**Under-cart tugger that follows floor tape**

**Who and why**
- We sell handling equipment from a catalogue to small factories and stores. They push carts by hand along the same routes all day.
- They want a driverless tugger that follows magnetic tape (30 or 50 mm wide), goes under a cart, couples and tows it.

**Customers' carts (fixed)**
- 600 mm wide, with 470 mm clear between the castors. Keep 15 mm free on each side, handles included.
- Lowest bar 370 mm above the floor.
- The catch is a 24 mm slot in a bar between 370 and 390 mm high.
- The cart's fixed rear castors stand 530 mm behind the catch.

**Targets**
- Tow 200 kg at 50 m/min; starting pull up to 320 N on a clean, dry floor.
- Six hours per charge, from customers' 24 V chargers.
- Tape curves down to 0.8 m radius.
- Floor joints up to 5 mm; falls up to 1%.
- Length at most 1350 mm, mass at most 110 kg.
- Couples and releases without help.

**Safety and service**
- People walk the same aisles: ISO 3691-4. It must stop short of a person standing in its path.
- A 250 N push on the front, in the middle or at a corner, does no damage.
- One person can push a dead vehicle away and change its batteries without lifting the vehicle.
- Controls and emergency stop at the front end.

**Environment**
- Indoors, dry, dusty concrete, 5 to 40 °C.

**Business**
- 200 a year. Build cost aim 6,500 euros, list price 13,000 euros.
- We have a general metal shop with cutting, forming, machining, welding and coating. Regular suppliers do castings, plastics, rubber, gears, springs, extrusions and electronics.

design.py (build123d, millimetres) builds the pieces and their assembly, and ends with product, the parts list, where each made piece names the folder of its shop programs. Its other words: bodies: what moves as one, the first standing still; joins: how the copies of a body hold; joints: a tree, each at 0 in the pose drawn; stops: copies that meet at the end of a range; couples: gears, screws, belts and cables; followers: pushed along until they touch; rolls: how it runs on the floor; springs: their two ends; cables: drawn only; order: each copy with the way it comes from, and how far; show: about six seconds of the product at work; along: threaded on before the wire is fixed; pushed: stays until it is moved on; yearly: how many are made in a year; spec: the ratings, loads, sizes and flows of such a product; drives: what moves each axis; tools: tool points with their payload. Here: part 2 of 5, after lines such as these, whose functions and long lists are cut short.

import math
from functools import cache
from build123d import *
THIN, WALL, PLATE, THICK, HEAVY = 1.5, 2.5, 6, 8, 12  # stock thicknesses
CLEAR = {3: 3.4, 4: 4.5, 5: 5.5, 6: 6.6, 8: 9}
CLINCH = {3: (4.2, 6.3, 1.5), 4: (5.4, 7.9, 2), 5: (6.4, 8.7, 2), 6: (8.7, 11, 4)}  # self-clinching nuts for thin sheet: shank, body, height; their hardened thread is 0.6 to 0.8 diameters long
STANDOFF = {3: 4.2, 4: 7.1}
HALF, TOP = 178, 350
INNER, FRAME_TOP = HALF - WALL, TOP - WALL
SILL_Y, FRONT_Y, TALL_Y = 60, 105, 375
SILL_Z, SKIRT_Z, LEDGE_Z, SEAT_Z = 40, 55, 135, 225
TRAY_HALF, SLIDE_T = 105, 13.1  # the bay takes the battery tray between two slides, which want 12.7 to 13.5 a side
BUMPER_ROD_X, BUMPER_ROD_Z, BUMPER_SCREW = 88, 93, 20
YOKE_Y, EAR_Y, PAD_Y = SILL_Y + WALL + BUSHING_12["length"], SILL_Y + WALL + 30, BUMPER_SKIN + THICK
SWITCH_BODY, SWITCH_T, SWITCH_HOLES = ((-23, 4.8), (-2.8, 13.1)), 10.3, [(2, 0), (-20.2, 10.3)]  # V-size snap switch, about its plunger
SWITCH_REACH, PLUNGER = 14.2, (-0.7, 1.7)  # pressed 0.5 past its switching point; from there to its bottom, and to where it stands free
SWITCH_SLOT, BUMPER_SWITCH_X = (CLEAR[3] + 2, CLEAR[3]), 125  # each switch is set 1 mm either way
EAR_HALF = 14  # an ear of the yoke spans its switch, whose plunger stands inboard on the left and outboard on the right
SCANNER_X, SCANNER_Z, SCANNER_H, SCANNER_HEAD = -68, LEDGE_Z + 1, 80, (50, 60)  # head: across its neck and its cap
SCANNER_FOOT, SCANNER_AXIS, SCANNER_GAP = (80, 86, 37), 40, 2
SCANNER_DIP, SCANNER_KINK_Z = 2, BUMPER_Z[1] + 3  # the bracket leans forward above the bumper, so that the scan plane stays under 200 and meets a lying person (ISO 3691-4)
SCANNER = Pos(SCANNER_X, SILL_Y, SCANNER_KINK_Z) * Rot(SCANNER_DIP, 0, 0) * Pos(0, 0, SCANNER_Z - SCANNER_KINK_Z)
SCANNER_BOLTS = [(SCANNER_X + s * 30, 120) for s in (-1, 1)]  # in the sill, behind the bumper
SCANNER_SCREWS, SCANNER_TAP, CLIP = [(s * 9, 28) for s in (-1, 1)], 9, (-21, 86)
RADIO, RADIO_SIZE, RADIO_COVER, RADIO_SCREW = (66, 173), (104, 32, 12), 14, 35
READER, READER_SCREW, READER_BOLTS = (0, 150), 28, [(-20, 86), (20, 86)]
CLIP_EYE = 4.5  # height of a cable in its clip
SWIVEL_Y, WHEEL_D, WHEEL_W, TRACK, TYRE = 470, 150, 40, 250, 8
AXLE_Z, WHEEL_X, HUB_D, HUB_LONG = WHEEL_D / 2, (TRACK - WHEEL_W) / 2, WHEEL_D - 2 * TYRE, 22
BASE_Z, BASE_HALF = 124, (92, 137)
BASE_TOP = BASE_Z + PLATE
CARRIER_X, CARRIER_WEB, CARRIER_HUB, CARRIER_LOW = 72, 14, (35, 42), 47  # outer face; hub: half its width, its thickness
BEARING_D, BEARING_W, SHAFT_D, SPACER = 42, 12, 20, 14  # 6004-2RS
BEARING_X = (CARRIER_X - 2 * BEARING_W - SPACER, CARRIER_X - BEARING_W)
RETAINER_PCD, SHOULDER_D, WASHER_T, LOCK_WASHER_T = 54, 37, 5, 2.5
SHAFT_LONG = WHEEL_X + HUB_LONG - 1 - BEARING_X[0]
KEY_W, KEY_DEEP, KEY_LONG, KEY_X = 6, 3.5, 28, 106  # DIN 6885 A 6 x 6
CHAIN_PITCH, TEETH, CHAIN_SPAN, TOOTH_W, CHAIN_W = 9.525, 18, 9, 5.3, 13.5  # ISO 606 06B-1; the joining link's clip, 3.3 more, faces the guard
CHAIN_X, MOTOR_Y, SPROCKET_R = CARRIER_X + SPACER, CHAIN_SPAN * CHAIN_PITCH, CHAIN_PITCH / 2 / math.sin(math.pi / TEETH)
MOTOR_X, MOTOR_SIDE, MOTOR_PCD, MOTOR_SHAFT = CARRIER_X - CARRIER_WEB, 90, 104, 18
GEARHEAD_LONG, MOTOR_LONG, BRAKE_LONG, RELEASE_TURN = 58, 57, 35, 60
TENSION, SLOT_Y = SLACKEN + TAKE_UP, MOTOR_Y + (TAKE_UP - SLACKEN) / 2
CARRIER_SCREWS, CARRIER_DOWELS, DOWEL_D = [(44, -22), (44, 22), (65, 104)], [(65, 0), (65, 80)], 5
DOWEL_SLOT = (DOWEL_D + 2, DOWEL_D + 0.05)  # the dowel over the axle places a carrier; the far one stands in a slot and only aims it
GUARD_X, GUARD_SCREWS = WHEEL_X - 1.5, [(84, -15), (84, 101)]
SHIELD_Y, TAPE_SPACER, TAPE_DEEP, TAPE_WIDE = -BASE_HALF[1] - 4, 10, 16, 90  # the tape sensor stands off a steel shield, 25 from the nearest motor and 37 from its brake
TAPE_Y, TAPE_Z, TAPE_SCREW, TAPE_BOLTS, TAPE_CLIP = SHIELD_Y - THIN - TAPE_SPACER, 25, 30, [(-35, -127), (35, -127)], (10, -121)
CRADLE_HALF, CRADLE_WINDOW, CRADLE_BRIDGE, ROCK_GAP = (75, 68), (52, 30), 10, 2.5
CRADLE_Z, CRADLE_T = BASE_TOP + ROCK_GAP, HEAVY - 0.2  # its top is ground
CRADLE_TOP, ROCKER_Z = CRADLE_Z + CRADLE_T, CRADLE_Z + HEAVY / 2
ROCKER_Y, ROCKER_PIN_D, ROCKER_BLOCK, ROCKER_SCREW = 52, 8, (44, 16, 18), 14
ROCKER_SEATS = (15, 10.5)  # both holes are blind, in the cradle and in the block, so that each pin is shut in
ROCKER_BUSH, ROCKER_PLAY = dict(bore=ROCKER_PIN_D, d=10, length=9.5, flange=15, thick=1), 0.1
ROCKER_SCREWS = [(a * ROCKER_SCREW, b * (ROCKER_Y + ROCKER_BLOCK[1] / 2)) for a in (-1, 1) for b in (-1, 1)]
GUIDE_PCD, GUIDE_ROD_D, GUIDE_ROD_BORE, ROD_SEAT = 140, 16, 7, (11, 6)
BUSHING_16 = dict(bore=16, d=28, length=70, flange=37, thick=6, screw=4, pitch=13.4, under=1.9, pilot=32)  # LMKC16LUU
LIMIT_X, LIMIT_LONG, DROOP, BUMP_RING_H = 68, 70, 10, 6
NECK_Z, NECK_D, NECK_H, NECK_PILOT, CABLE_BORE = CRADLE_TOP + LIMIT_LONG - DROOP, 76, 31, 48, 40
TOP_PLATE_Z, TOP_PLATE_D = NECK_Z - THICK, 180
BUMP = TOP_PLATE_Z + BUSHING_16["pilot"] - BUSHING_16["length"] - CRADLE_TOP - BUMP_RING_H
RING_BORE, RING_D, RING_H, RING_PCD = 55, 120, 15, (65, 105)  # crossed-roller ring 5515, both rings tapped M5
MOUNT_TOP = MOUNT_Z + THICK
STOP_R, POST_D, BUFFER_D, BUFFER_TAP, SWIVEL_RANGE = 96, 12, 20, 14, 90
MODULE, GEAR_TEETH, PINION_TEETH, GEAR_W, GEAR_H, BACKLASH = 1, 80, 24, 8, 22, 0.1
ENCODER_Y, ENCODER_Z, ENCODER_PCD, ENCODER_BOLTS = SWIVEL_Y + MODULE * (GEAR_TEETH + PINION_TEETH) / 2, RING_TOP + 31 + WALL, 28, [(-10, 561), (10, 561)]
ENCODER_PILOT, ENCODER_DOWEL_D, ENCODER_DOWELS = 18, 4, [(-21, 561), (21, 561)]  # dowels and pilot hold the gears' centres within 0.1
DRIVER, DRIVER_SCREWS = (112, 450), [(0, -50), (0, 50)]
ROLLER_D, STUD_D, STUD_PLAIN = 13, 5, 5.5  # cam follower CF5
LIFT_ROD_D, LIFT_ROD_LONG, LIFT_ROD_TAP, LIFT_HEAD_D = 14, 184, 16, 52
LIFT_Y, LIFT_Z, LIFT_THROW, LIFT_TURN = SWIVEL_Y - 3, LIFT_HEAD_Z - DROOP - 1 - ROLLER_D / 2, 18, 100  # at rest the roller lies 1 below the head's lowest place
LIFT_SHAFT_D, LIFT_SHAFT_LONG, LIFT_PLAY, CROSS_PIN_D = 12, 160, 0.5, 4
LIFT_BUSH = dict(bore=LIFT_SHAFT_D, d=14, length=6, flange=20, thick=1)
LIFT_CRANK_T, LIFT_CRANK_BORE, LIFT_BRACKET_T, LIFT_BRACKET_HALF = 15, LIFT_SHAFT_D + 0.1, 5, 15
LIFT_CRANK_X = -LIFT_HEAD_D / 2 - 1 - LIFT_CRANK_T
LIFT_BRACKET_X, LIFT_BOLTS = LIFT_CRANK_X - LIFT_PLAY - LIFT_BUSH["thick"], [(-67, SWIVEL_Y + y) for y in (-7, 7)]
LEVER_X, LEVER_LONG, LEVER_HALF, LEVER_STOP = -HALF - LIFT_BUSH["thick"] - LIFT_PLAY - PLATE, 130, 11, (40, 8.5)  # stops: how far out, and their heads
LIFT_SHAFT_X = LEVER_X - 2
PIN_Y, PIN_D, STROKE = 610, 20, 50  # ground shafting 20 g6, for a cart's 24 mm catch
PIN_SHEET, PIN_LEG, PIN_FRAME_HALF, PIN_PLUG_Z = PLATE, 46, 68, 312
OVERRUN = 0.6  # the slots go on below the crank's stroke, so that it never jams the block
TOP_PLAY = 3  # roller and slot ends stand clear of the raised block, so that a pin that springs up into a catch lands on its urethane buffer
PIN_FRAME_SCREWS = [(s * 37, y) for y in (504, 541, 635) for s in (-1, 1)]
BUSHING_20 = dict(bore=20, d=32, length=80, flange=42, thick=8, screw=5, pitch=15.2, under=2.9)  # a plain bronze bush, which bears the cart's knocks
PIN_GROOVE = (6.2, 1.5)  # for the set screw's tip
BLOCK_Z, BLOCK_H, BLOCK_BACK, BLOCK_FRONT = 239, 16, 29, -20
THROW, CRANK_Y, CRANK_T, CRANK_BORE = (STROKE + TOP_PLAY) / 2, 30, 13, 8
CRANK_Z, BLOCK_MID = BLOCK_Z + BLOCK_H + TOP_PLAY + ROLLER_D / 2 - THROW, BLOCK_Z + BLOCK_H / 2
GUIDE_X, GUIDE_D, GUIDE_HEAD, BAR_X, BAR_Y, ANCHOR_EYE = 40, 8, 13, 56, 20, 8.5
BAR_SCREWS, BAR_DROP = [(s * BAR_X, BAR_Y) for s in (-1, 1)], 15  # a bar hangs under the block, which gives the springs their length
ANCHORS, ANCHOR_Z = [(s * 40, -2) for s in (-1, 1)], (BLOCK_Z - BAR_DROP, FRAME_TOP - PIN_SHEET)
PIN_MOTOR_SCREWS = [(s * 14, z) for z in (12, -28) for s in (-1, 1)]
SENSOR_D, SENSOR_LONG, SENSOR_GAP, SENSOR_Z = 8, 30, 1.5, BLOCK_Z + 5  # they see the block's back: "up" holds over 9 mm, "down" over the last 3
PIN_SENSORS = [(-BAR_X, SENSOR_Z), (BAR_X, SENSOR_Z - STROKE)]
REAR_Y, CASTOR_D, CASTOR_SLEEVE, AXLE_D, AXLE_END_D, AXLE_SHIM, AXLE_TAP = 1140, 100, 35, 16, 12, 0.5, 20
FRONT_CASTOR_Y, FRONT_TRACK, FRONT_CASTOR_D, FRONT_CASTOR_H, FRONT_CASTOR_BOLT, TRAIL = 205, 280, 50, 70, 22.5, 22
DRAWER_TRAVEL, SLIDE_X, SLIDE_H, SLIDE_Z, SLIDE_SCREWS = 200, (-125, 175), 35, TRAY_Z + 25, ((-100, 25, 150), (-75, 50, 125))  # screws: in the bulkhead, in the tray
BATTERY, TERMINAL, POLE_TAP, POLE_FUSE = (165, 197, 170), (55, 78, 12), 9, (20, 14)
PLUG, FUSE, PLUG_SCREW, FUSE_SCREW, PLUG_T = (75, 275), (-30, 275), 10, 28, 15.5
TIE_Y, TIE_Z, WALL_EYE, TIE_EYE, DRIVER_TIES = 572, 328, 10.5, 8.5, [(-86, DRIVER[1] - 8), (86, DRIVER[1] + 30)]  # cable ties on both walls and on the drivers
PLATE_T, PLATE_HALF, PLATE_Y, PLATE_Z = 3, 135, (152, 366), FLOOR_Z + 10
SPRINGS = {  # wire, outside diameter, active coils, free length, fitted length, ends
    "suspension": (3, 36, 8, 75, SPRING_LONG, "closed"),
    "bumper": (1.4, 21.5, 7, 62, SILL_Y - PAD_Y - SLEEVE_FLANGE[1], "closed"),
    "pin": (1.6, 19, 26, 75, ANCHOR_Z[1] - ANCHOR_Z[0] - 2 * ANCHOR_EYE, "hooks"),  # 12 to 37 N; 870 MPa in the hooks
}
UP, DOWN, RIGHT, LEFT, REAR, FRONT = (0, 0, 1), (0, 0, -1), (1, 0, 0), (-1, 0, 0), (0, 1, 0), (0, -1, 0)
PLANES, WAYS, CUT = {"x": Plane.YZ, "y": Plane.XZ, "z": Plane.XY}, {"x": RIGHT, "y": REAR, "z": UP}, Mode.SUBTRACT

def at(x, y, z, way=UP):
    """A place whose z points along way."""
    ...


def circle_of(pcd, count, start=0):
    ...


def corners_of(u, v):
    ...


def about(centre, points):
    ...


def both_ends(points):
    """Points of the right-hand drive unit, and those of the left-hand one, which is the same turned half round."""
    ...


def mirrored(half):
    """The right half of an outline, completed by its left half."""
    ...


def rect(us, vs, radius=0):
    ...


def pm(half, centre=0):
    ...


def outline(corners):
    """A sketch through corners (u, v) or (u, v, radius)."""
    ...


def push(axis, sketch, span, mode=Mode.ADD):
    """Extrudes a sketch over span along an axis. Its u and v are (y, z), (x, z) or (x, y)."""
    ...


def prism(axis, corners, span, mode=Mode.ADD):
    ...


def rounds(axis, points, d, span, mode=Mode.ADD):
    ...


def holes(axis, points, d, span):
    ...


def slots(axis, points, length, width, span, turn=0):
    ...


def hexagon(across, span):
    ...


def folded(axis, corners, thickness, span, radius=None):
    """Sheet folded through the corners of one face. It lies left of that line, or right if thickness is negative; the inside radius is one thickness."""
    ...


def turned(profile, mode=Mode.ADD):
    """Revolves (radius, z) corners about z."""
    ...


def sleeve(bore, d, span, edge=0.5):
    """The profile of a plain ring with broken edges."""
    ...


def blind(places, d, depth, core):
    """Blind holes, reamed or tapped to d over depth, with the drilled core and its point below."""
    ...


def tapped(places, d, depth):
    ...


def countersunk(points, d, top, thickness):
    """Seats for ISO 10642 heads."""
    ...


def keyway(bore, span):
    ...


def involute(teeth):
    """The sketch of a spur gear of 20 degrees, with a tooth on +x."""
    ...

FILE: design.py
def make_bumper_yoke():  # stops the rods and holds both switches pressed
    leg, ear, ahead = BUMPER_ROD_X + 16, pm(EAR_HALF, BUMPER_SWITCH_X), EAR_Y - YOKE_Y
    with BuildPart() as p:
        folded("z", mirrored([(-ear[1], ahead), (-leg, ahead), (-leg, 0)]), WALL, pm(10))
        for s in (-1, 1):
            prism("y", rect((s * ear[0], s * ear[1]), (0, LEDGE_Z - 4 - BUMPER_ROD_Z), 3), (ahead, ahead + WALL))
        holes("y", [(x, 0) for x in pm(BUMPER_ROD_X)], CLEAR[5], (0, WALL))
    return p.part


def make_scanner_bracket():
    """It rises from the sill, carries the scanner and shields its foot."""
    roof = [(SCANNER * Pos(0, y, SCANNER_FOOT[2] + WALL)).position for y in (0, FRONT_Y - SILL_Y - 1)]
    with BuildPart() as p:
        folded("x", [(SILL_Y, SCANNER_BOLTS[0][1] - 9), (SILL_Y, SCANNER_KINK_Z), *[(q.Y, q.Z) for q in roof]], WALL, pm(SCANNER_FOOT[0] / 2, SCANNER_X))
        with BuildSketch(Plane(SCANNER)), Locations((0, 1.5 * SCANNER_AXIS)):
            SlotCenterToCenter(SCANNER_AXIS, SCANNER_HEAD[0] + 2 * SCANNER_GAP, rotation=90)
        extrude(amount=SCANNER_H, mode=CUT)
        holes("y", SCANNER_BOLTS, CLEAR[5], (SILL_Y - WALL, SILL_Y))
        with Locations(*[SCANNER * at(x, -WALL, z, FRONT) for x, z in SCANNER_SCREWS]):
            Hole(CLEAR[5] / 2, WALL)
    return p.part


def make_reader_bracket():
    with BuildPart() as p:
        prism("z", rect(pm(38), (76 - READER[1], 12), 5), (0, PLATE_T))
        holes("z", about((-READER[0], -READER[1]), READER_BOLTS), CLINCH[4][0], (0, PLATE_T))
        holes("z", [(x, 0) for x in pm(READER_SCREW)], CLEAR[4], (0, PLATE_T))
    return p.part


# ================================================================ drive module
CARRIER_TOP, CARRIER_END, MOTOR_PILOT, CARRIER_TAP, RETAINER_TAP, DOWEL_DEEP = BASE_Z - AXLE_Z, BASE_HALF[1], 42, 13, 9, 10
SEAT_DEEP = CARRIER_X - BEARING_X[0]
CARRIER_OUTLINE = [(-CARRIER_HUB[0], -CARRIER_LOW, 10), (CARRIER_END, -CARRIER_LOW, 3), (CARRIER_END, CARRIER_TOP, 3), (-CARRIER_HUB[0], CARRIER_TOP, 3)]
MOTOR_BOLTS, MOTOR_SLOTS = (about((y, 0), circle_of(MOTOR_PCD, 4, 45)) for y in (MOTOR_Y, SLOT_Y))


def make_wheel_carrier():
    """z is the wheel's axis, from the outer face; the motor lies toward +x and the base plate on +y."""
    web, deep = (-CARRIER_WEB, 0), -CARRIER_HUB[1]
    with BuildPart() as p:
        prism("z", CARRIER_OUTLINE, (deep, 0))
        prism("z", rect((CARRIER_HUB[0], CARRIER_END), pm(60)), (deep, web[0]), CUT)
        r = BEARING_D / 2
        turned([(0, 0), (r + 0.5, 0), (r, -0.5), (r, -SEAT_DEEP), (SHOULDER_D / 2, -SEAT_DEEP), (SHOULDER_D / 2, deep), (0, deep)], CUT)
        slots("z", [(SLOT_Y, 0)], MOTOR_PILOT + TENSION, MOTOR_PILOT, web)
        slots("z", MOTOR_SLOTS, CLEAR[8] + TENSION, CLEAR[8], web)
        tapped([at(u, v, 0) for u, v in circle_of(RETAINER_PCD, 4, 45)], 4, RETAINER_TAP)
        tapped([at(y, CARRIER_TOP, x - CARRIER_X, REAR) for x, y in CARRIER_SCREWS], 6, CARRIER_TAP)
        blind([at(y, CARRIER_TOP, x - CARRIER_X, REAR) for x, y in CARRIER_DOWELS], DOWEL_D, DOWEL_DEEP, DOWEL_D - 0.2)
    return p.part


SHAFT_HEAD, SHAFT_TAP = (26, 4), 17
SHAFT_PROFILE = [(0, -SHAFT_HEAD[1]), (SHAFT_HEAD[0] / 2 - 0.5, -SHAFT_HEAD[1]), (SHAFT_HEAD[0] / 2, 0.5 - SHAFT_HEAD[1]), (SHAFT_HEAD[0] / 2, 0),
                 (SHAFT_D / 2 + 0.005, 0), (SHAFT_D / 2 + 0.005, SEAT_DEEP), (SHAFT_D / 2 - 0.02, SEAT_DEEP + 1),  # k6 under the bearings, a slip fit beyond
                 (SHAFT_D / 2 - 0.02, SHAFT_LONG - 1), (SHAFT_D / 2 - 1.02, SHAFT_LONG), (0, SHAFT_LONG)]


def make_wheel_shaft():
    with BuildPart() as p:
        turned(SHAFT_PROFILE)
        slots("x", [(0, KEY_X - BEARING_X[0])], KEY_LONG, KEY_W, (SHAFT_D / 2 - KEY_DEEP, SHAFT_D), 90)
        tapped([at(0, 0, SHAFT_LONG)], 8, SHAFT_TAP)
    return p.part


SHAFT_SPACER_PROFILE, BEARING_SPACER_PROFILE = sleeve(SHAFT_D + 0.2, SHAFT_HEAD[0], (0, SPACER), 0.4), sleeve(SHOULDER_D, BEARING_D - 0.2, (0, SPACER), 0.4)


def make_shaft_spacer():
    with BuildPart() as p:
        turned(SHAFT_SPACER_PROFILE)
    return p.part


def make_bearing_spacer():
    with BuildPart() as p:
        turned(BEARING_SPACER_PROFILE)
    return p.part


def make_bearing_retainer():
    with BuildPart() as p:
        rounds("z", [(0, 0)], RETAINER_PCD + 13, (0, WALL))
        holes("z", [(0, 0)], SHOULDER_D, (0, WALL))
        holes("z", circle_of(RETAINER_PCD, 4, 45), CLEAR[4], (0, WALL))
    return p.part


def make_end_washer():
    with BuildPart() as p:
        rounds("z", [(0, 0)], 32, (0, WASHER_T))
        holes("z", [(0, 0)], CLEAR[8], (0, WASHER_T))
    return p.part


HUB_RIM, HUB_HOLES, HUB_HOLE_D = HUB_D / 2 - 6, circle_of(80, 6, 30), 24
HUB_PROFILE = [(SHAFT_D / 2 + 0.5, 0), (HUB_D / 2, 0), (HUB_D / 2, WHEEL_W), (HUB_RIM + 1, WHEEL_W), (HUB_RIM, WHEEL_W - 1), (HUB_RIM, HUB_LONG + 2), (HUB_RIM - 2, HUB_LONG),
               (SHAFT_D / 2 + 0.5, HUB_LONG), (SHAFT_D / 2, HUB_LONG - 0.5), (SHAFT_D / 2, 0.5)]


def make_wheel_hub():
    with BuildPart() as p:
        turned(HUB_PROFILE)
        keyway(SHAFT_D, (0, HUB_LONG))
        holes("z", HUB_HOLES, HUB_HOLE_D, (0, HUB_LONG))
    return p.part


def make_drive_tyre():
    with BuildPart() as p:
        turned([(HUB_D / 2, 0), (WHEEL_D / 2, 0, 3), (WHEEL_D / 2, WHEEL_W, 3), (HUB_D / 2, WHEEL_W)])
    return p.part


def make_chain_guard():
    """Drawn like the carrier; z = 0 is its outer face."""
    top, low, ends, deep = BASE_TOP + THIN - AXLE_Z, -50, (-40, BASE_HALF[1] + 2), CHAIN_X - 6 - GUARD_X
    flat = (ends[0] + 2 * THIN, ends[1] - 2 * THIN)
    with BuildPart() as p:
        folded("x", [(top, CRADLE_HALF[0] + 3 - GUARD_X), (top, 0), (low, 0), (low, deep)], THIN, flat)
        folded("y", [(ends[0], deep), (ends[0], 0), (ends[1], 0), (ends[1], deep)], -THIN, (low + 5, CARRIER_TOP - 1))
        holes("z", [(0, 0)], 40, (-THIN, 0))
        slots("z", MOTOR_SLOTS, 7 + TENSION, 7, (-THIN, 0))  # for the key, to take up the chain with the drive raised and the wheel off
        holes("y", [(y, x - GUARD_X) for x, y in GUARD_SCREWS], CLEAR[4], (top - THIN, top))
    return p.part


def make_base_plate(located=True):
    """The dowels' holes and slots are cut in one set-up, so that both wheels run in line."""
    (x, y), span = BASE_HALF, (0, PLATE)
    with BuildPart() as p:
        prism("z", [(x, -70, 10), (x, y, 8), (-50, y, 10), (-x, 70, 10), (-x, -y, 8), (50, -y, 10)], span)
        holes("z", [(0, 0)], 56, span)
        for s in (-1, 1):
            prism("z", rect((-32 * s, 42 * s), (76 * s, 108 * s), 12), span, CUT)
        holes("z", ROCKER_SCREWS, 6, span)
        holes("z", both_ends(CARRIER_SCREWS), CLEAR[6], span)
        holes("z", both_ends(GUARD_SCREWS) + TAPE_BOLTS + [TAPE_CLIP], 4, span)
        if located:
            holes("z", both_ends(CARRIER_DOWELS[:1]), DOWEL_D, span)
            slots("z", both_ends(CARRIER_DOWELS[1:]), *DOWEL_SLOT, span, 90)
    return p.part


def make_sensor_bracket():
    """Mild steel: it shields the tape sensor from motor and brake."""
    with BuildPart() as p:
        folded("x", [(TAPE_CLIP[1] + 8, BASE_TOP + THIN), (SHIELD_Y - THIN, BASE_TOP + THIN), (SHIELD_Y - THIN, TAPE_Z)], THIN, pm(76))
        holes("z", TAPE_BOLTS + [TAPE_CLIP], CLEAR[4], (BASE_TOP, BASE_TOP + THIN))
        holes("y", [(x, TAPE_Z + 15) for x in pm(TAPE_SCREW)], CLINCH[4][0], (SHIELD_Y - THIN, SHIELD_Y))
    return p.part


RODS = circle_of(GUIDE_PCD, 4, 45)
GUIDE_SCREWS = [q for rod in RODS for q in about(rod, circle_of(2 * math.sqrt(2) * BUSHING_16["pitch"], 4))]
CRADLE_NOTCH = (ROCKER_BLOCK[0] / 2 + 3, ROCKER_Y - ROCKER_BUSH["thick"] - ROCKER_PLAY)


def make_cradle(thick=CRADLE_T):
    (x, y), (a, b), span = CRADLE_HALF, CRADLE_NOTCH, (0, thick)
    with BuildPart() as p:
        prism("z", mirrored([(a, -b, 3), (a, -y, 4), (x, -y, 20), (x, y, 20), (a, y, 4), (a, b, 3)]), span)
        for s in (-1, 1):
            prism("z", rect(pm(CRADLE_WINDOW[0]), (s * CRADLE_BRIDGE, s * CRADLE_WINDOW[1]), 6), span, CUT)
        holes("z", RODS + [(u, 0) for u in pm(LIMIT_X)], 6, span)
        holes("z", [(0, 0)], CLEAR[8], span)
        blind([at(0, s * b, ROCKER_Z - CRADLE_Z, (0, s, 0)) for s in (-1, 1)], ROCKER_PIN_D, ROCKER_SEATS[0], ROCKER_PIN_D)
    return p.part


def make_rocker_block():
    """On the base plate, with its inner face at y = 0."""
    long, thick, high = ROCKER_BLOCK
    with BuildPart() as p:
        prism("x", rect((0, thick), (0, high)), pm(long / 2))
        blind([at(0, 0, ROCKER_Z - BASE_TOP, FRONT)], ROCKER_BUSH["d"], ROCKER_SEATS[1], ROCKER_BUSH["d"])
        holes("z", [(x, thick / 2) for x in pm(ROCKER_SCREW)], CLEAR[6], (0, high))
    return p.part


ROD_LONG = round(BUMP_RING_H + BUMP + BUSHING_16["length"] + DROOP)
ROD_PROFILE = [(GUIDE_ROD_BORE / 2, 0), (GUIDE_ROD_D / 2 - 0.5, 0), (GUIDE_ROD_D / 2, 1), (GUIDE_ROD_D / 2, ROD_LONG - 0.5), (GUIDE_ROD_D / 2 - 0.5, ROD_LONG),
               (ROD_SEAT[0] / 2, ROD_LONG), (ROD_SEAT[0] / 2, ROD_LONG - ROD_SEAT[1]), (GUIDE_ROD_BORE / 2, ROD_LONG - ROD_SEAT[1])]


def make_guide_rod():
    """Hollow ground shafting 16 g6, with a square foot and a seat for its screw's head."""
    with BuildPart() as p:
        turned(ROD_PROFILE)
    return p.part


NECK_SCREWS, GEAR_SCREWS = circle_of(RING_PCD[0], 8, 22.5), circle_of(RING_PCD[0], 4, 22.5)


def make_top_plate():
    span = (0, THICK)
    with BuildPart() as p:
        rounds("z", [(0, 0)], TOP_PLATE_D, span)
        prism("z", mirrored([(24, 70), (11, STOP_R + 11, 9)]), span)
        holes("z", [(0, 0)], NECK_PILOT, span)
        holes("z", RODS, BUSHING_16["d"] + 0.3, span)
        holes("z", GUIDE_SCREWS, 4, span)
        holes("z", [(x, 0) for x in pm(LIMIT_X)], CLEAR[8], span)
        holes("z", NECK_SCREWS, CLEAR[5], span)
        holes("z", [(0, STOP_R)], CLEAR[6], span)
    return p.part


PILOT_R = RING_BORE / 2 - 0.025
NECK_PROFILE = [(CABLE_BORE / 2 + 1, -4), (NECK_PILOT / 2 - 0.7, -4), (NECK_PILOT / 2 - 0.2, -3.5), (NECK_PILOT / 2 - 0.2, 0), (NECK_D / 2 - 0.5, 0), (NECK_D / 2, 0.5),
                (NECK_D / 2, NECK_H - 0.5), (NECK_D / 2 - 0.5, NECK_H), (PILOT_R, NECK_H), (PILOT_R, NECK_H + 3.5), (PILOT_R - 0.5, NECK_H + 4),
                (CABLE_BORE / 2 + 1, NECK_H + 4), (CABLE_BORE / 2, NECK_H + 3), (CABLE_BORE / 2, -3)]


def make_neck():
    with BuildPart() as p:
        turned(NECK_PROFILE)
        holes("z", NECK_SCREWS, CLEAR[5], (0, NECK_H))
    return p.part


GEAR_TIP, PINION_TIP = MODULE * (GEAR_TEETH + 2) / 2, MODULE * (PINION_TEETH + 2) / 2
GEAR_PROFILE = [(CABLE_BORE / 2 + 1, -4), (PILOT_R - 0.5, -4), (PILOT_R, -3.5), (PILOT_R, 0), (NECK_D / 2 - 0.5, 0), (NECK_D / 2, 0.5), (NECK_D / 2, GEAR_H - GEAR_W),
                (GEAR_TIP, GEAR_H - GEAR_W), (GEAR_TIP, GEAR_H), (CABLE_BORE / 2 + 2, GEAR_H), (CABLE_BORE / 2, GEAR_H - 2), (CABLE_BORE / 2, -3)]
PINION_HUB, PINION_H, PINION_SCREW_Z = 18, 14, 11
PINION_PROFILE = [(3, 0), (PINION_TIP, 0), (PINION_TIP, GEAR_W), (PINION_HUB / 2, GEAR_W), (PINION_HUB / 2, PINION_H), (3.4, PINION_H), (3, PINION_H - 0.4)]


def cut_teeth(teeth, span):
    """Cuts the gaps between the teeth from a turned blank."""
    with BuildSketch() as gaps:
        Circle(MODULE * (teeth + 6) / 2)
        add(involute(teeth), mode=CUT)
    push("z", gaps.sketch, span, CUT)


def make_swivel_gear():
    with BuildPart() as p:
        turned(GEAR_PROFILE)
        cut_teeth(GEAR_TEETH, (GEAR_H - GEAR_W, GEAR_H))
        holes("z", GEAR_SCREWS, CLEAR[5], (0, GEAR_H))
    return p.part


def make_encoder_pinion():
    with BuildPart() as p:
        turned(PINION_PROFILE)
        cut_teeth(PINION_TEETH, (0, GEAR_W))
        holes("x", [(0, PINION_SCREW_Z)], 3, (0, PINION_HUB))
    return p.part


def make_encoder_bracket():
    """About the encoder's axis, from the swivel plate."""
    top = ENCODER_Z - MOUNT_TOP
    with BuildPart() as p:
        folded("x", [(-21, top), (27, top), (27, WALL), (48, WALL)], -WALL, pm(27))
        holes("z", [(0, 0)], ENCODER_PILOT, (top - WALL, top))
        holes("z", circle_of(ENCODER_PCD, 3, 270), CLEAR[3], (top - WALL, top))
        holes("z", about((0, -ENCODER_Y), ENCODER_BOLTS), CLEAR[4], (0, WALL))
        holes("z", about((0, -ENCODER_Y), ENCODER_DOWELS), ENCODER_DOWEL_D, (0, WALL))
    return p.part


POST_H, POST_TAP = 39, 11


def make_stop_post():
    with BuildPart() as p:
        turned(sleeve(0, POST_D, (0, POST_H)))
        tapped([at(0, 0, 0, DOWN)], 6, POST_TAP)
    return p.part


# ================================================================ drive lift
CRANK_HUB, CRANK_END = 12, 8


def crank_outline(throw):
    return mirrored([(CRANK_HUB, -CRANK_HUB, 10), (CRANK_HUB, 6, 20), (CRANK_END - 1, throw + CRANK_END, 6)])


def make_lift_rod():
    with BuildPart() as p:
        turned(sleeve(0, LIFT_ROD_D, (0, LIFT_ROD_LONG)))
        tapped([at(0, 0, LIFT_ROD_LONG), at(0, 0, 0, DOWN)], 8, LIFT_ROD_TAP)
    return p.part


def make_lift_head():
    with BuildPart() as p:
        rounds("z", [(0, 0)], LIFT_HEAD_D, (0, THICK))
        countersunk([(0, 0)], 8, THICK, THICK)
    return p.part


CROSS_PIN_Z = LIFT_CRANK_X + LIFT_CRANK_T / 2 - LIFT_SHAFT_X


def make_lift_shaft():
    with BuildPart() as p:
        turned(sleeve(0, LIFT_SHAFT_D, (0, LIFT_SHAFT_LONG)))
        holes("x", [(0, CROSS_PIN_Z)], CROSS_PIN_D, pm(LIFT_SHAFT_D))
    return p.part


def make_lift_lever():
    """The shaft on z, the knob toward -y."""
    with BuildPart() as p:
        with BuildSketch(), Locations((0, -LEVER_LONG / 2)):
            SlotCenterToCenter(LEVER_LONG, 2 * LEVER_HALF, rotation=90)
        extrude(amount=PLATE)
        holes("z", [(0, 0)], LIFT_SHAFT_D + 0.1, (0, PLATE))
        holes("z", [(0, -LEVER_LONG)], 6, (0, PLATE))
    return p.part


def make_lift_crank(drilled=True):
    """The shaft on z, the cam follower toward +y."""
    span = (0, LIFT_CRANK_T)
    with BuildPart() as p:
        prism("z", crank_outline(LIFT_THROW), span)
        if drilled:
            holes("z", [(0, 0)], LIFT_CRANK_BORE, span)
            holes("z", [(0, LIFT_THROW)], STUD_D, span)
            holes("x", [(0, LIFT_CRANK_T / 2)], CROSS_PIN_D, pm(CRANK_HUB))
    return p.part


def make_lift_bracket():
    """About the swivel's axis, from the swivel plate."""
    wall, high = (LIFT_BRACKET_X - LIFT_BRACKET_T, LIFT_BRACKET_X), LIFT_Z - MOUNT_TOP
    with BuildPart() as p:
        folded("y", [(LIFT_BOLTS[0][0] - 8, 0), (wall[1], 0), (wall[1], high + 13)], LIFT_BRACKET_T, pm(LIFT_BRACKET_HALF))
        holes("x", [(LIFT_Y - SWIVEL_Y, high)], LIFT_BUSH["d"] + 0.1, wall)
        holes("z", about((0, -SWIVEL_Y), LIFT_BOLTS), CLEAR[5], (0, LIFT_BRACKET_T))
    return p.part


# ================================================================ tow pin unit; about the pin's axis
PIN_LONG, PIN_TIP, BLOCK_BAR = TOP + STROKE - BLOCK_Z, 3, 11
PIN_PROFILE = [(0, 0), (PIN_D / 2 - 0.5, 0), (PIN_D / 2, 0.5), (PIN_D / 2, PIN_LONG - PIN_TIP), (PIN_D / 2 - PIN_TIP, PIN_LONG), (0, PIN_LONG)]
GROOVE_Z, GROOVE_R = pm(PIN_GROOVE[0] / 2, BLOCK_H / 2), PIN_D / 2 - PIN_GROOVE[1]
BLOCK_OUTLINE = mirrored([(17, BLOCK_FRONT, 6), (17, BLOCK_BAR, 7), (BAR_X + 7, BLOCK_BAR, 3), (BAR_X + 7, BLOCK_BACK, 3)])

CRANK_OUTLINE = crank_outline(THROW)


def make_pin_frame():
    top, leg = (FRAME_TOP - PIN_SHEET, FRAME_TOP), (PIN_LEG, PIN_LEG + PIN_SHEET)
    with BuildPart() as p:
        folded("x", [(494 - PIN_Y, FRAME_TOP), (leg[1], FRAME_TOP), (leg[1], PIN_SENSORS[1][1] - 14)], -PIN_SHEET, pm(PIN_FRAME_HALF))
        for s in (-1, 1):
            prism("z", [(s * 47, -130), (s * 47, -20, 10), (s * PIN_FRAME_HALF, 15), (s * 80, 15), (s * 80, -130)], top, CUT)
        prism("z", rect(pm(24), (-130, -40), 12), top, CUT)
        holes("z", [(0, 0)], 28, top)
        holes("z", about((0, -PIN_Y), PIN_FRAME_SCREWS) + corners_of(BUSHING_20["pitch"], BUSHING_20["pitch"]), 5, top)
        holes("y", [(0, CRANK_Z)], 14, leg)
        holes("y", about((0, CRANK_Z), PIN_MOTOR_SCREWS), CLEAR[4], leg)
        slots("y", [(x, BLOCK_MID + TOP_PLAY - THROW - OVERRUN / 2) for x in pm(GUIDE_X)], 2 * THROW + OVERRUN + GUIDE_D, GUIDE_D + 0.4, leg, 90)
        holes("z", ANCHORS, 4, top)
        holes("y", PIN_SENSORS, SENSOR_D + 0.5, leg)
        holes("y", [(0, z) for z in pm(PLUG_SCREW, PIN_PLUG_Z)], 4, leg)
    return p.part


def make_tow_pin():
    with BuildPart() as p:
        turned(PIN_PROFILE)
        turned(rect((GROOVE_R, PIN_D), GROOVE_Z), CUT)
    return p.part


def make_pin_block():
    with BuildPart() as p:
        prism("z", BLOCK_OUTLINE, (0, BLOCK_H))
        holes("z", [(0, 0)], PIN_D, (0, BLOCK_H))
        holes("y", [(0, BLOCK_H / 2)], 6, (BLOCK_FRONT, 0))
        holes("y", [(x, BLOCK_H / 2) for x in pm(GUIDE_X)], 6, (BLOCK_BAR, BLOCK_BACK))
        holes("z", BAR_SCREWS, 4, (0, BLOCK_H))
    return p.part


def make_spring_bar():
    (x, y), span = ANCHORS[1], (-PLATE, 0)
    with BuildPart() as p:
        prism("z", mirrored([(x - 25, BLOCK_BAR, 8), (x - 5, y - 7, 5), (x + 6, y - 7, 5), (BAR_X + 7, BAR_Y - 4, 5), (BAR_X + 7, BAR_Y + 6, 4)]), span)
        holes("z", ANCHORS, 4, span)
        holes("z", BAR_SCREWS, CLEAR[4], span)
    return p.part


def make_crank():
    """The motor's shaft on z, the cam follower toward +y."""
    with BuildPart() as p:
        prism("z", CRANK_OUTLINE, (0, CRANK_T))
        holes("z", [(0, 0)], CRANK_BORE, (0, CRANK_T))
        holes("z", [(0, THROW)], STUD_D, (0, CRANK_T))
        holes("y", [(0, CRANK_T / 2)], 5, (-CRANK_HUB, 0))
    return p.part


def make_spring(name):
    wire, outside, _, _, fitted, _ = SPRINGS[name]
    with BuildPart() as p:
        turned(rect((outside / 2 - wire, outside / 2), (0, fitted)))
    return p.part


# ================================================================ standard parts
STANDARD = {
    "Deck screw": "ISO7380 M5x8", "Door screw": "ISO7380 M5x8", "Seat screw": "ISO7380 M5x8", "Strap screw": "ROD M6x210", "Strap nut": "CLINCH M6", "Hold-down nut": "ISO4032 M6", "Slide screw": "ISO7380 M4x8",
    "Floor bolt": "ISO4017 M6x12", "Floor washer": "ISO7089 M6", "Floor nut": "CLINCH M6", "Plate standoff": "STANDOFF M4x10", "Plate screw": "ISO7380 M4x10",
    "Board standoff": "STANDOFF M3x12", "Board screw": "ISO7380 M3x8", "Rail screw": "ISO7380 M4x6", "Panel screw": "ISO7380 M4x6", "Screen screw": "ISO7380 M4x8",
    "Lid rivet": "RIVET 3x4.5", "Side rivet": "RIVET 3x4", "Meter screw": "ISO7380 M3x8", "Meter nut": "CLINCH M3", "Sounder stud": "STUD M3x10", "Sounder nut": "ISO4032 M3", "Tongue screw": "ISO7380 M3x6",
    "Bumper screw": "ISO7380 M5x10", "Pad screw": "ISO10642 M5x16", "Yoke screw": "ISO4762 M5x12", "Bushing screw": "ISO4762 M4x8", "Switch screw": "ISO7380 M3x16",
    "Bracket bolt": "ISO4762 M5x8", "Scanner screw": "ISO4762 M5x10", "Clip screw": "ISO4762 M4x6", "Radio screw": "ISO7380 M4x8", "Reader screw": "ISO7380 M4x8",
    "Motor bolt": "ISO7380 M8x30", "Motor washer": "ISO7089 M8", "Retainer screw": "ISO7380 M4x10", "Wheel bolt": "ISO4762 M8x20", "Sprocket screw": "ISO4026 M5x8", "Carrier screw": "ISO4762 M6x16",
    "Carrier dowel": "ISO2338 5x16", "Guard screw": "ISO7380 M4x8", "Sensor bracket screw": "ISO4762 M4x8", "Tape sensor screw": "ISO7380 M4x30", "Rocker pin": "ISO2338 8x26",
    "Rocker screw": "ISO4762 M6x25", "Guide screw": "ISO4762 M4x10", "Neck screw": "ISO4762 M5x45", "Post screw": "ISO4762 M6x16", "Gear screw": "ISO4762 M5x30", "Ring screw": "ISO4762 M5x16",
    "Encoder screw": "ISO7380 M3x6", "Pinion screw": "ISO4026 M3x6", "Encoder bracket screw": "ISO4762 M4x8", "Bracket dowel": "ISO2338 4x10", "Driver screw": "ISO4762 M4x8",
    "Pin frame screw": "ISO7380 M5x8", "Pin bushing screw": "ISO4762 M5x8", "Pin set screw": "ISO4026 M6x12", "Crank screw": "ISO4026 M5x8", "Pin motor screw": "ISO7380 M4x12",
    "Sensor nut": "ISO4035 M8x1", "Castor bolt": "ISO7380 M8x20", "Ballast screw": "ISO7380 M8x20", "Front castor bolt": "ISO4762 M6x10", "Plug screw": "ISO4762 M4x20", "Buffer screw": "ISO10642 M6x16", "Lead clip screw": "ISO4762 M4x8",
    "Rod screw": "ISO4762 M6x100", "Lift rod screw": "ISO7380 M8x25", "Lift head screw": "ISO10642 M8x20", "Lift bracket screw": "ISO4762 M5x12", "Lever stop": "ISO4762 M5x6",
    "Bar screw": "ISO4762 M4x30", "Tie screw": "ISO7380 M4x6",
    **dict.fromkeys(["Deck nut", "Seat nut", "Door nut", "Tray nut", "Bracket nut", "Lever stop nut"], "CLINCH M5"),
    **dict.fromkeys(["Bushing nut", "Clip nut", "Reader nut", "Rail nut", "Tape sensor nut", "Slide nut", "Plug nut"], "CLINCH M4"),
}
CAP_HEAD = {3: 5.5, 4: 7, 5: 8.5, 6: 10, 8: 13}
BUTTON_HEAD = {3: (5.7, 1.65), 4: (7.6, 2.2), 5: (9.5, 2.75), 8: (14, 4.4)}
HEX, NUT_H = {3: 5.5, 6: 10, 8: 13}, {3: 2.4, 6: 5.2, 8: 4}  # across the flats; the M8 nut is a thin one
SOCKET = {3: 2.5, 4: 3, 5: 4, 6: 5, 8: 6}
WASHER = {6: (6.4, 12, 1.6), 8: (8.4, 16, 1.6)}


@cache
def standard_part(name):
    kind, size = name.split()
    d, long = (*map(float, size.lstrip("M").split("x")), 0)[:2]
    r = d / 2
    shank = [(0, -long), (r - 0.4, -long), (r, 0.4 - long)]
    with BuildPart() as p:
        if kind == "ISO4762":
            turned(shank + [(r, 0), (CAP_HEAD[d] / 2, 0), (CAP_HEAD[d] / 2, 0.9 * d), (CAP_HEAD[d] / 2 - 0.1 * d, d), (0, d)])
            extrude(*hexagon(SOCKET[d], (0.45 * d, d)), mode=CUT)
        elif kind == "ISO7380":
            across, high = BUTTON_HEAD[d]
            turned(shank + [(r, 0), (across / 2, 0), (across / 2, 0.15 * high), (0.42 * across, 0.55 * high), (0.24 * across, high), (0, high)])
            extrude(*hexagon(0.62 * d, (0.35 * high, high)), mode=CUT)
        elif kind == "ISO10642":
            turned(shank + [(r, -0.62 * d), (1.12 * d, 0), (0, 0)])
            extrude(*hexagon(0.62 * d, (-0.45 * d, 0)), mode=CUT)
        elif kind == "ISO4017":
            turned(shank + [(r, 0), (0, 0)])
            extrude(*hexagon(HEX[d], (0, 4)))
        elif kind == "ROD":
            turned(sleeve(0, d, (-long, 0), 0.4))
        elif kind == "ISO4026":
            turned(shank + [(r, 0), (0, 0)])
            extrude(*hexagon(r, (-0.39 * long, 0)), mode=CUT)
        elif kind in ("ISO4032", "ISO4035"):
            extrude(*hexagon(HEX[d], (0, NUT_H[d])))
            holes("z", [(0, 0)], d, (0, 10))
        elif kind == "ISO7089":
            turned(rect((WASHER[d][0] / 2, WASHER[d][1] / 2), (0, WASHER[d][2])))
        elif kind == "ISO2338":
            turned(sleeve(0, d, (0, long)))
        elif kind == "CLINCH":
            neck, body, high = CLINCH[d]
            turned([(r, -0.9), (neck / 2, -0.9), (neck / 2, 0), (body / 2, 0), (body / 2, high), (r, high)])
        elif kind == "STANDOFF":
            turned(rect((r, STANDOFF[d] / 2), (0, long)))
        elif kind == "STUD":
            turned([(0, 0), (r, 0), (r, long - 0.4), (r - 0.4, long), (0, long)])
        elif kind == "RIVET":
            turned([(0, -long - 1.8), (1.6, -long - 1.3), (2.6, -long), (r, -long), (r, 0), (2.6, 0), (1.6, 1.3), (0, 1.8)])
    return p.part


def std(piece):
    return standard_part(STANDARD[piece])


# ================================================================ bought units, by their outsides
def ring(bore, d, span, edge=0.3):
    with BuildPart() as p:
        turned(sleeve(bore, d, span, edge))
    return p.part


def sector(r, span, angle, mode=Mode.ADD):
    """A vane or its room, which are the end stops inside a bought switch, lock or hinge."""
    revolve(outline(rect((0, r), span)).moved(Plane.XZ.location), Axis.Z, angle, mode=mode)


# ---------------------------------------------------------------- on the drive module and under the nose
def make_gearhead():
    with BuildPart() as p:
        prism("z", rect(pm(MOTOR_SIDE / 2), pm(MOTOR_SIDE / 2), 5), (-GEARHEAD_LONG, 0))
        rounds("z", [(0, 0)], MOTOR_PILOT - 2, (0, 3))
        holes("z", [(0, 0)], MOTOR_SHAFT + 0.1, (-20, 3))
        holes("z", circle_of(MOTOR_PCD, 4, 45), 8, (-16, 0))
    return p.part


def make_drive_motor():
    back = -GEARHEAD_LONG - MOTOR_LONG
    with BuildPart() as p:
        prism("z", rect(pm(MOTOR_SIDE / 2), pm(MOTOR_SIDE / 2), 5), (-GEARHEAD_LONG - 10, -GEARHEAD_LONG))
        rounds("z", [(0, 0)], MOTOR_SIDE - 2, (back, -GEARHEAD_LONG))
        prism("x", rect(pm(10), pm(8, -MOTOR_X - 18), 3), (-MOTOR_SIDE / 2 - 6, -35))  # lead outlet
    return p.part


def make_motor_brake():
    """z points out of its free end."""
    with BuildPart() as p:
        turned([(0, -BRAKE_LONG), (34, -BRAKE_LONG), (34, 0, 2), (7.05, 0), (7.05, -10), (0, -10)])
        sector(12.1, (-7.1, -2.9), 60 + RELEASE_TURN, CUT)
    return p.part


def make_brake_lever():
    """Turned through the wheel arch, it latches the brake open, so that the tugger can be pushed; a switch in the brake then locks the driver."""
    with BuildPart() as p:
        rounds("z", [(0, 0)], 14, (-10, 7))
        sector(12, (-7, -3), 60)
        prism("z", [(-10, 9, 7), (10, 9, 7), (5, -45, 4), (-5, -45, 4)], (2, 7))
    return p.part


MOTOR_KEY_X = CHAIN_X + TOOTH_W - SPACER / 2


def make_gearhead_shaft():
    with BuildPart() as p:
        turned(sleeve(0, MOTOR_SHAFT - 0.02, (-20, CHAIN_X + 8 - MOTOR_X)))
        slots("x", [(0, MOTOR_KEY_X - MOTOR_X)], SPACER, KEY_W, (MOTOR_SHAFT / 2 - KEY_DEEP, MOTOR_SHAFT), 90)
    return p.part


def make_key(long):
    with BuildPart() as p:
        with BuildSketch(Plane.YZ):
            SlotOverall(long - 0.1, KEY_W, rotation=90)
        extrude(amount=KEY_W)
    return p.part


def make_sprocket(bore, long, set_screw=False):
    with BuildPart() as p:
        with BuildSketch():
            Circle(SPROCKET_R + 2.4)
            with PolarLocations(SPROCKET_R, TEETH, 180 / TEETH):
                Circle(3.25, mode=CUT)
                Polygon((-0.5, -3.2), (4, -5.1), (4, 5.1), (-0.5, 3.2), align=None, mode=CUT)
        extrude(amount=TOOTH_W)
        rounds("z", [(0, 0)], 36, (0, long))
        holes("z", [(0, 0)], bore, (0, long))
        keyway(bore, (0, long))
        if set_screw:
            holes("y", [(0, (long + TOOTH_W) / 2)], 5, (-18, 0))
    return p.part


def make_chain():
    turn = circle_of(2 * SPROCKET_R, TEETH, 90)[:TEETH // 2 + 1]
    rollers = turn + [(MOTOR_Y - u, v) for u, v in turn] + [(k * CHAIN_PITCH, v) for k in range(1, CHAIN_SPAN) for v in pm(SPROCKET_R)]
    with BuildPart() as p:
        with BuildSketch(Plane.XY.offset(-3.3), Plane.XY.offset(TOOTH_W + 0.3)), Locations((MOTOR_Y / 2, 0)):
            SlotCenterToCenter(MOTOR_Y, 2 * SPROCKET_R + 8.2)
            SlotCenterToCenter(MOTOR_Y, 2 * SPROCKET_R - 8.2, mode=CUT)
        extrude(amount=3)
        rounds("z", rollers, 6.35, (-0.3, TOOTH_W + 0.3))
        rounds("z", rollers, 3.3, pm(CHAIN_W / 2, TOOTH_W / 2))
    return p.part


def make_flanged_bush(bore, d, length, flange, thick):
    r = bore / 2 + 0.02
    with BuildPart() as p:
        turned([(r, -thick), (flange / 2, -thick), (flange / 2, 0), (d / 2, 0), (d / 2, length - thick - 0.6), (d / 2 - 0.3, length - thick), (r, length - thick)])
    return p.part


def make_slewing_ring(inner):
    with BuildPart() as p:
        turned([(RING_BORE / 2, 0), (40, 0), (40, 5), (42.5, RING_H / 2), (40, 10), (40, RING_H), (RING_BORE / 2, RING_H)] if inner else
               [(40.3, 0), (RING_D / 2, 0), (RING_D / 2, RING_H - 0.6), (RING_D / 2 - 0.6, RING_H), (40.3, RING_H), (40.3, 9.8), (42.6, RING_H / 2), (40.3, 5.2)])
        holes("z", circle_of(RING_PCD[not inner], 8, 22.5), 5, (0, RING_H))
    return p.part


def make_buffer():
    with BuildPart() as p:
        turned([(0, -20), (BUFFER_D / 2, -20, 1), (BUFFER_D / 2, 0), (3, 0), (3, -BUFFER_TAP), (0, -BUFFER_TAP)])
    return p.part


def make_encoder():
    with BuildPart() as p:
        turned([(3.05, -WALL), (ENCODER_PILOT / 2 - 0.02, -WALL), (ENCODER_PILOT / 2 - 0.02, 0), (19, 0), (19, 30, 2), (0, 30), (0, 10), (3.05, 10)])
        holes("z", circle_of(ENCODER_PCD, 3, 270), 3, (0, 6))
    return p.part


def make_d_shaft(d, span, flat):
    """A shaft with a flat toward +x over that span."""
    with BuildPart() as p:
        turned(sleeve(0, d - 0.02, span, 0.3))
        prism("z", rect((d / 2 - 0.5, d), pm(d)), flat, CUT)
    return p.part


def make_driver():
    with BuildPart() as p:
        prism("z", rect(pm(36), pm(56), 3), (0, 3))
        prism("z", rect(pm(34), pm(44), 2), (0, 30))
        for x, y, high in ((-18, -32, 38), (18, -32, 38), (0, 30, 43)):  # supply, signal and motor plugs
            prism("z", rect(pm(13, x), pm(5, y)), (30, high))
        holes("z", DRIVER_SCREWS, CLEAR[4], (0, 3))
    return p.part


def make_tape_sensor():
    with BuildPart() as p:
        prism("z", rect(pm(TAPE_WIDE / 2), (-TAPE_DEEP, 0), 3), (0, 30))
        rounds("z", [(0, -TAPE_DEEP / 2)], 10, (30, 38))
        holes("y", [(x, 15) for x in pm(TAPE_SCREW)], CLEAR[4], (-TAPE_DEEP, 0))
    return p.part


READER_H = SILL_Z + WALL - TAPE_Z


def make_tag_reader():
    with BuildPart() as p:
        prism("z", rect(pm(40), pm(40), 6), (-READER_H, 0))
        rounds("z", [(0, 26)], 10, (0, 8))
        holes("z", [(x, 0) for x in pm(READER_SCREW)], 4, (-8, 0))
    return p.part


# ---------------------------------------------------------------- on the front wall
def make_scanner():
    """From the middle of its lower front edge. The beam leaves by the middle of the cone."""
    (wide, deep, high), (neck, cap) = SCANNER_FOOT, (d / 2 for d in SCANNER_HEAD)
    cone = (high + 6, SCANNER_H - 10)
    with BuildPart() as head:
        turned([(0, high), (neck, high), (neck, cone[0]), (cap, cone[1]), (cap, SCANNER_H, 3), (0, SCANNER_H)])
    with BuildPart() as p:
        prism("z", rect(pm(wide / 2), (0, deep), 8), (0, high))
        with Locations((0, SCANNER_AXIS)):
            add(head.part)
        prism("z", rect(pm(18), (SCANNER_AXIS + 20, deep), 5), (high, SCANNER_H))  # its blind side
        holes("y", SCANNER_SCREWS, 5, (0, SCANNER_TAP))
    return p.part


def make_radio():
    wide, high, deep = RADIO_SIZE
    with BuildPart() as p:
        prism("y", rect(pm(wide / 2), pm(high / 2), 2), (-deep, 0))
        rounds("y", [(0, 0)], 10, (0, 8))
        holes("y", [(x, 0) for x in pm(RADIO_SCREW)], 4, (-8, 0))
    return p.part


def make_radio_cover():
    wide, high, _ = RADIO_SIZE
    with BuildPart() as p:
        prism("x", [(0, -high / 2), (0, high / 2), (-RADIO_COVER, high / 2, 8), (-RADIO_COVER, -high / 2, 8)], pm(wide / 2))
        fillet([e for f in p.faces().filter_by(Axis.X) for e in f.edges() if e.center().Y < -1], 2)
    return p.part


def make_cable_clip():
    with BuildPart() as p:
        prism("x", rect((-5, 10), (0, 1.5)), pm(5))
        rounds("x", [(10, CLIP_EYE)], 2 * CLIP_EYE, pm(5))
        holes("x", [(10, CLIP_EYE)], 6.4, pm(5))
        holes("z", [(0, 0)], CLEAR[4], (0, 1.5))
    return p.part


# ---------------------------------------------------------------- guides, switches, castors and supply
def make_cable_tie(screwed=False):
    """The cables run along x."""
    eye = WALL_EYE if screwed else TIE_EYE
    with BuildPart() as p:
        prism("z", rect(pm(8), pm(8), 2), (0, eye - 5.5))
        rounds("x", [(0, eye)], 13, pm(2))
        holes("x", [(0, eye)], 10.6, pm(2))
        if screwed:
            holes("z", [(0, 0)], 4, (0, 4.5))
    return p.part


def make_knob(d, high, screw, long):
    with BuildPart() as p:
        turned([(0, -long), (screw / 2, -long), (screw / 2, 0), (0.3 * d, 0), (0.3 * d, 3), (d / 2, 5), (d / 2, high, 3), (0, high)])
    return p.part


def make_bushing(bore, d, length, flange, thick, screw, pitch, under, pilot=0):
    """pilot: how far its body goes on through the plate that it is screwed to."""
    body = (-pilot, length - pilot)
    with BuildPart() as p:
        prism("z", rect(pm(flange / 2), pm(flange / 2), 4), (0, thick))
        rounds("z", [(0, 0)], d, body)
        holes("z", [(0, 0)], bore + 0.04, body)
        holes("z", corners_of(pitch, pitch), CLEAR[screw], (0, thick))
        holes("z", corners_of(pitch, pitch), CAP_HEAD[screw] + 0.5, (under, thick))
    return p.part


def make_limit_switch():
    """The plunger points to +y."""
    with BuildPart() as p:
        prism("z", rect(*SWITCH_BODY, 1.5), (0, SWITCH_T))
        prism("y", rect(pm(1.45), pm(2.15, SWITCH_T / 2)), (8, SWITCH_REACH), CUT)
        prism("y", rect(pm(2.45), pm(3.15, SWITCH_T / 2)), (7 + PLUNGER[0], 8 + PLUNGER[1]), CUT)
        holes("z", SWITCH_HOLES, 3.1, (0, SWITCH_T))
    return p.part


def make_plunger():
    with BuildPart() as p:
        prism("y", rect(pm(1.4), pm(2.1, SWITCH_T / 2)), (8, SWITCH_REACH))
        prism("y", rect(pm(2.4), pm(3.1, SWITCH_T / 2)), (7, 8))
    return p.part


def make_pin_motor():
    """Worm gearmotor: shaft along +z, motor toward -y."""
    with BuildPart() as p:
        prism("z", rect(pm(20), (-38, 20), 4), (-35, 0))
        rounds("y", [(0, -19)], 31, (-95, -38))
        holes("z", [(0, 0)], CRANK_BORE + 0.1, (-15, 0))
        holes("z", PIN_MOTOR_SCREWS, 4, (-8, 0))
    return p.part


def make_follower_stud():
    with BuildPart() as p:
        turned([(0, -CRANK_T), (STUD_D / 2, -CRANK_T), (STUD_D / 2, 0), (4.5, 0), (4.5, 0.5), (3.25, 0.5), (3.25, 9.5), (4.5, 9.5), (4.5, 10), (0, 10)])
        extrude(*hexagon(3, (7, 10)), mode=CUT)
    return p.part


GUIDE_LONG, GUIDE_THREAD = 25, 11


def make_shoulder_screw(long):
    with BuildPart() as p:
        turned([(0, -GUIDE_THREAD), (3, -GUIDE_THREAD), (3, 0), (GUIDE_D / 2, 0), (GUIDE_D / 2, long), (GUIDE_HEAD / 2, long), (GUIDE_HEAD / 2, long + 5.5), (0, long + 5.5)])
        extrude(*hexagon(4, (long + 2, long + 5.5)), mode=CUT)
    return p.part


def make_spring_anchor():
    with BuildPart() as p:
        turned([(0, -PIN_SHEET), (2, -PIN_SHEET), (2, 0), (0, 0)])
        extrude(*hexagon(7, (0, 2.5)))
        rounds("x", [(0, ANCHOR_EYE - 2.2)], 11, pm(1))
        holes("x", [(0, ANCHOR_EYE - 2.2)], 6, pm(1))
    return p.part


def make_castor_sleeve():
    """The wheel's spacer sleeve, with the inner rings of its bearings."""
    end = CASTOR_SLEEVE / 2
    with BuildPart() as p:
        turned([(r, z) for z, r in mirrored([(end, AXLE_END_D / 2), (end, 10), (end - 1.1, 10), (end - 1.1, 8)])])
    return p.part


def make_castor_wheel():
    with BuildPart() as p:
        turned([(8.05, -16.3), (17, -16.3), (17, -5), (36, -5), (36, -15), (41, -15), (41, 15), (36, 15), (36, 5), (17, 5), (17, 16.3), (8.05, 16.3)])
    return p.part


def make_castor_tyre():
    with BuildPart() as p:
        turned([(41, -15), (CASTOR_D / 2, -15, 4), (CASTOR_D / 2, 15, 4), (41, 15)])
    return p.part


def make_front_castor_plate():
    """From the middle of its top."""
    with BuildPart() as p:
        prism("z", rect(pm(30), pm(30), 6), (-3, 0))
        turned([(0, -3), (5, -3), (5, -14), (8, -14), (8, -16), (0, -16)])
        holes("z", corners_of(FRONT_CASTOR_BOLT, FRONT_CASTOR_BOLT), CLEAR[6], (-3, 0))
    return p.part


def make_front_castor_fork():
    axle = FRONT_CASTOR_D / 2 - FRONT_CASTOR_H
    with BuildPart() as p:
        turned([(5.05, -13.95), (19, -13.95), (19, -3.05, 3), (5.05, -3.05)])
        for s in (-1, 1):
            prism("x", [(-12, -10), (TRAIL - 9, axle - 8, 7), (TRAIL + 12, axle - 8, 7), (12, -10)], (s * 11.5, s * 14))
            rounds("x", [(TRAIL, axle)], 11, (s * 14, s * 17))
        rounds("x", [(TRAIL, axle)], 8, pm(14))
    return p.part


def make_front_castor_wheel():
    with BuildPart() as p:
        turned([(4.05, -11.4), (9, -11.4), (9, -10), (FRONT_CASTOR_D / 2, -10, 3), (FRONT_CASTOR_D / 2, 10, 3), (9, 10), (9, 11.4), (4.05, 11.4)])
    return p.part


def make_slide_rail(moving):
    """A drawer slide along x, on the wall at z = 0."""
    rear, front = SLIDE_X
    in_wall, in_tray = ([(x, 0) for x in xs] for xs in SLIDE_SCREWS)
    with BuildPart() as p:
        if moving:
            prism("x", mirrored([(12.9, 5), (12.9, 6.05), (15.45, 6.05), (15.45, 8.95), (12.9, 8.95), (12.9, SLIDE_T)]), (rear + 2, front))
            holes("z", in_wall, 9, (0, SLIDE_T))
            holes("z", in_tray, 4, (0, SLIDE_T))
        else:
            prism("x", mirrored([(SLIDE_H / 2, 0), (SLIDE_H / 2, 11), (13, 11), (13, 9), (15.5, 9), (15.5, 6), (13, 6), (13, 1.5)]), SLIDE_X)
            prism("x", rect(pm(13), (0, 11)), (rear, rear + 2))
            holes("z", in_wall, CLEAR[4], (0, 1.5))
        for y in pm(9):  # the lugs that meet at full travel
            prism("x", rect(pm(2, y), (2, 5) if moving else (1.5, 4.5)), pm(5, rear + 7 if moving else rear + 17 + DRAWER_TRAVEL))
    return p.part


def make_pole_fuse():
    with BuildPart() as p:
        turned([(0, 1 - POLE_TAP), (3, 1 - POLE_TAP), (3, 0), (POLE_FUSE[0] / 2, 0), (POLE_FUSE[0] / 2, POLE_FUSE[1], 2), (0, POLE_FUSE[1])])
    return p.part


POLES, POLE_TOP = [(-TERMINAL[0], y) for y in pm(TERMINAL[1])], BATTERY[2] + TERMINAL[2]
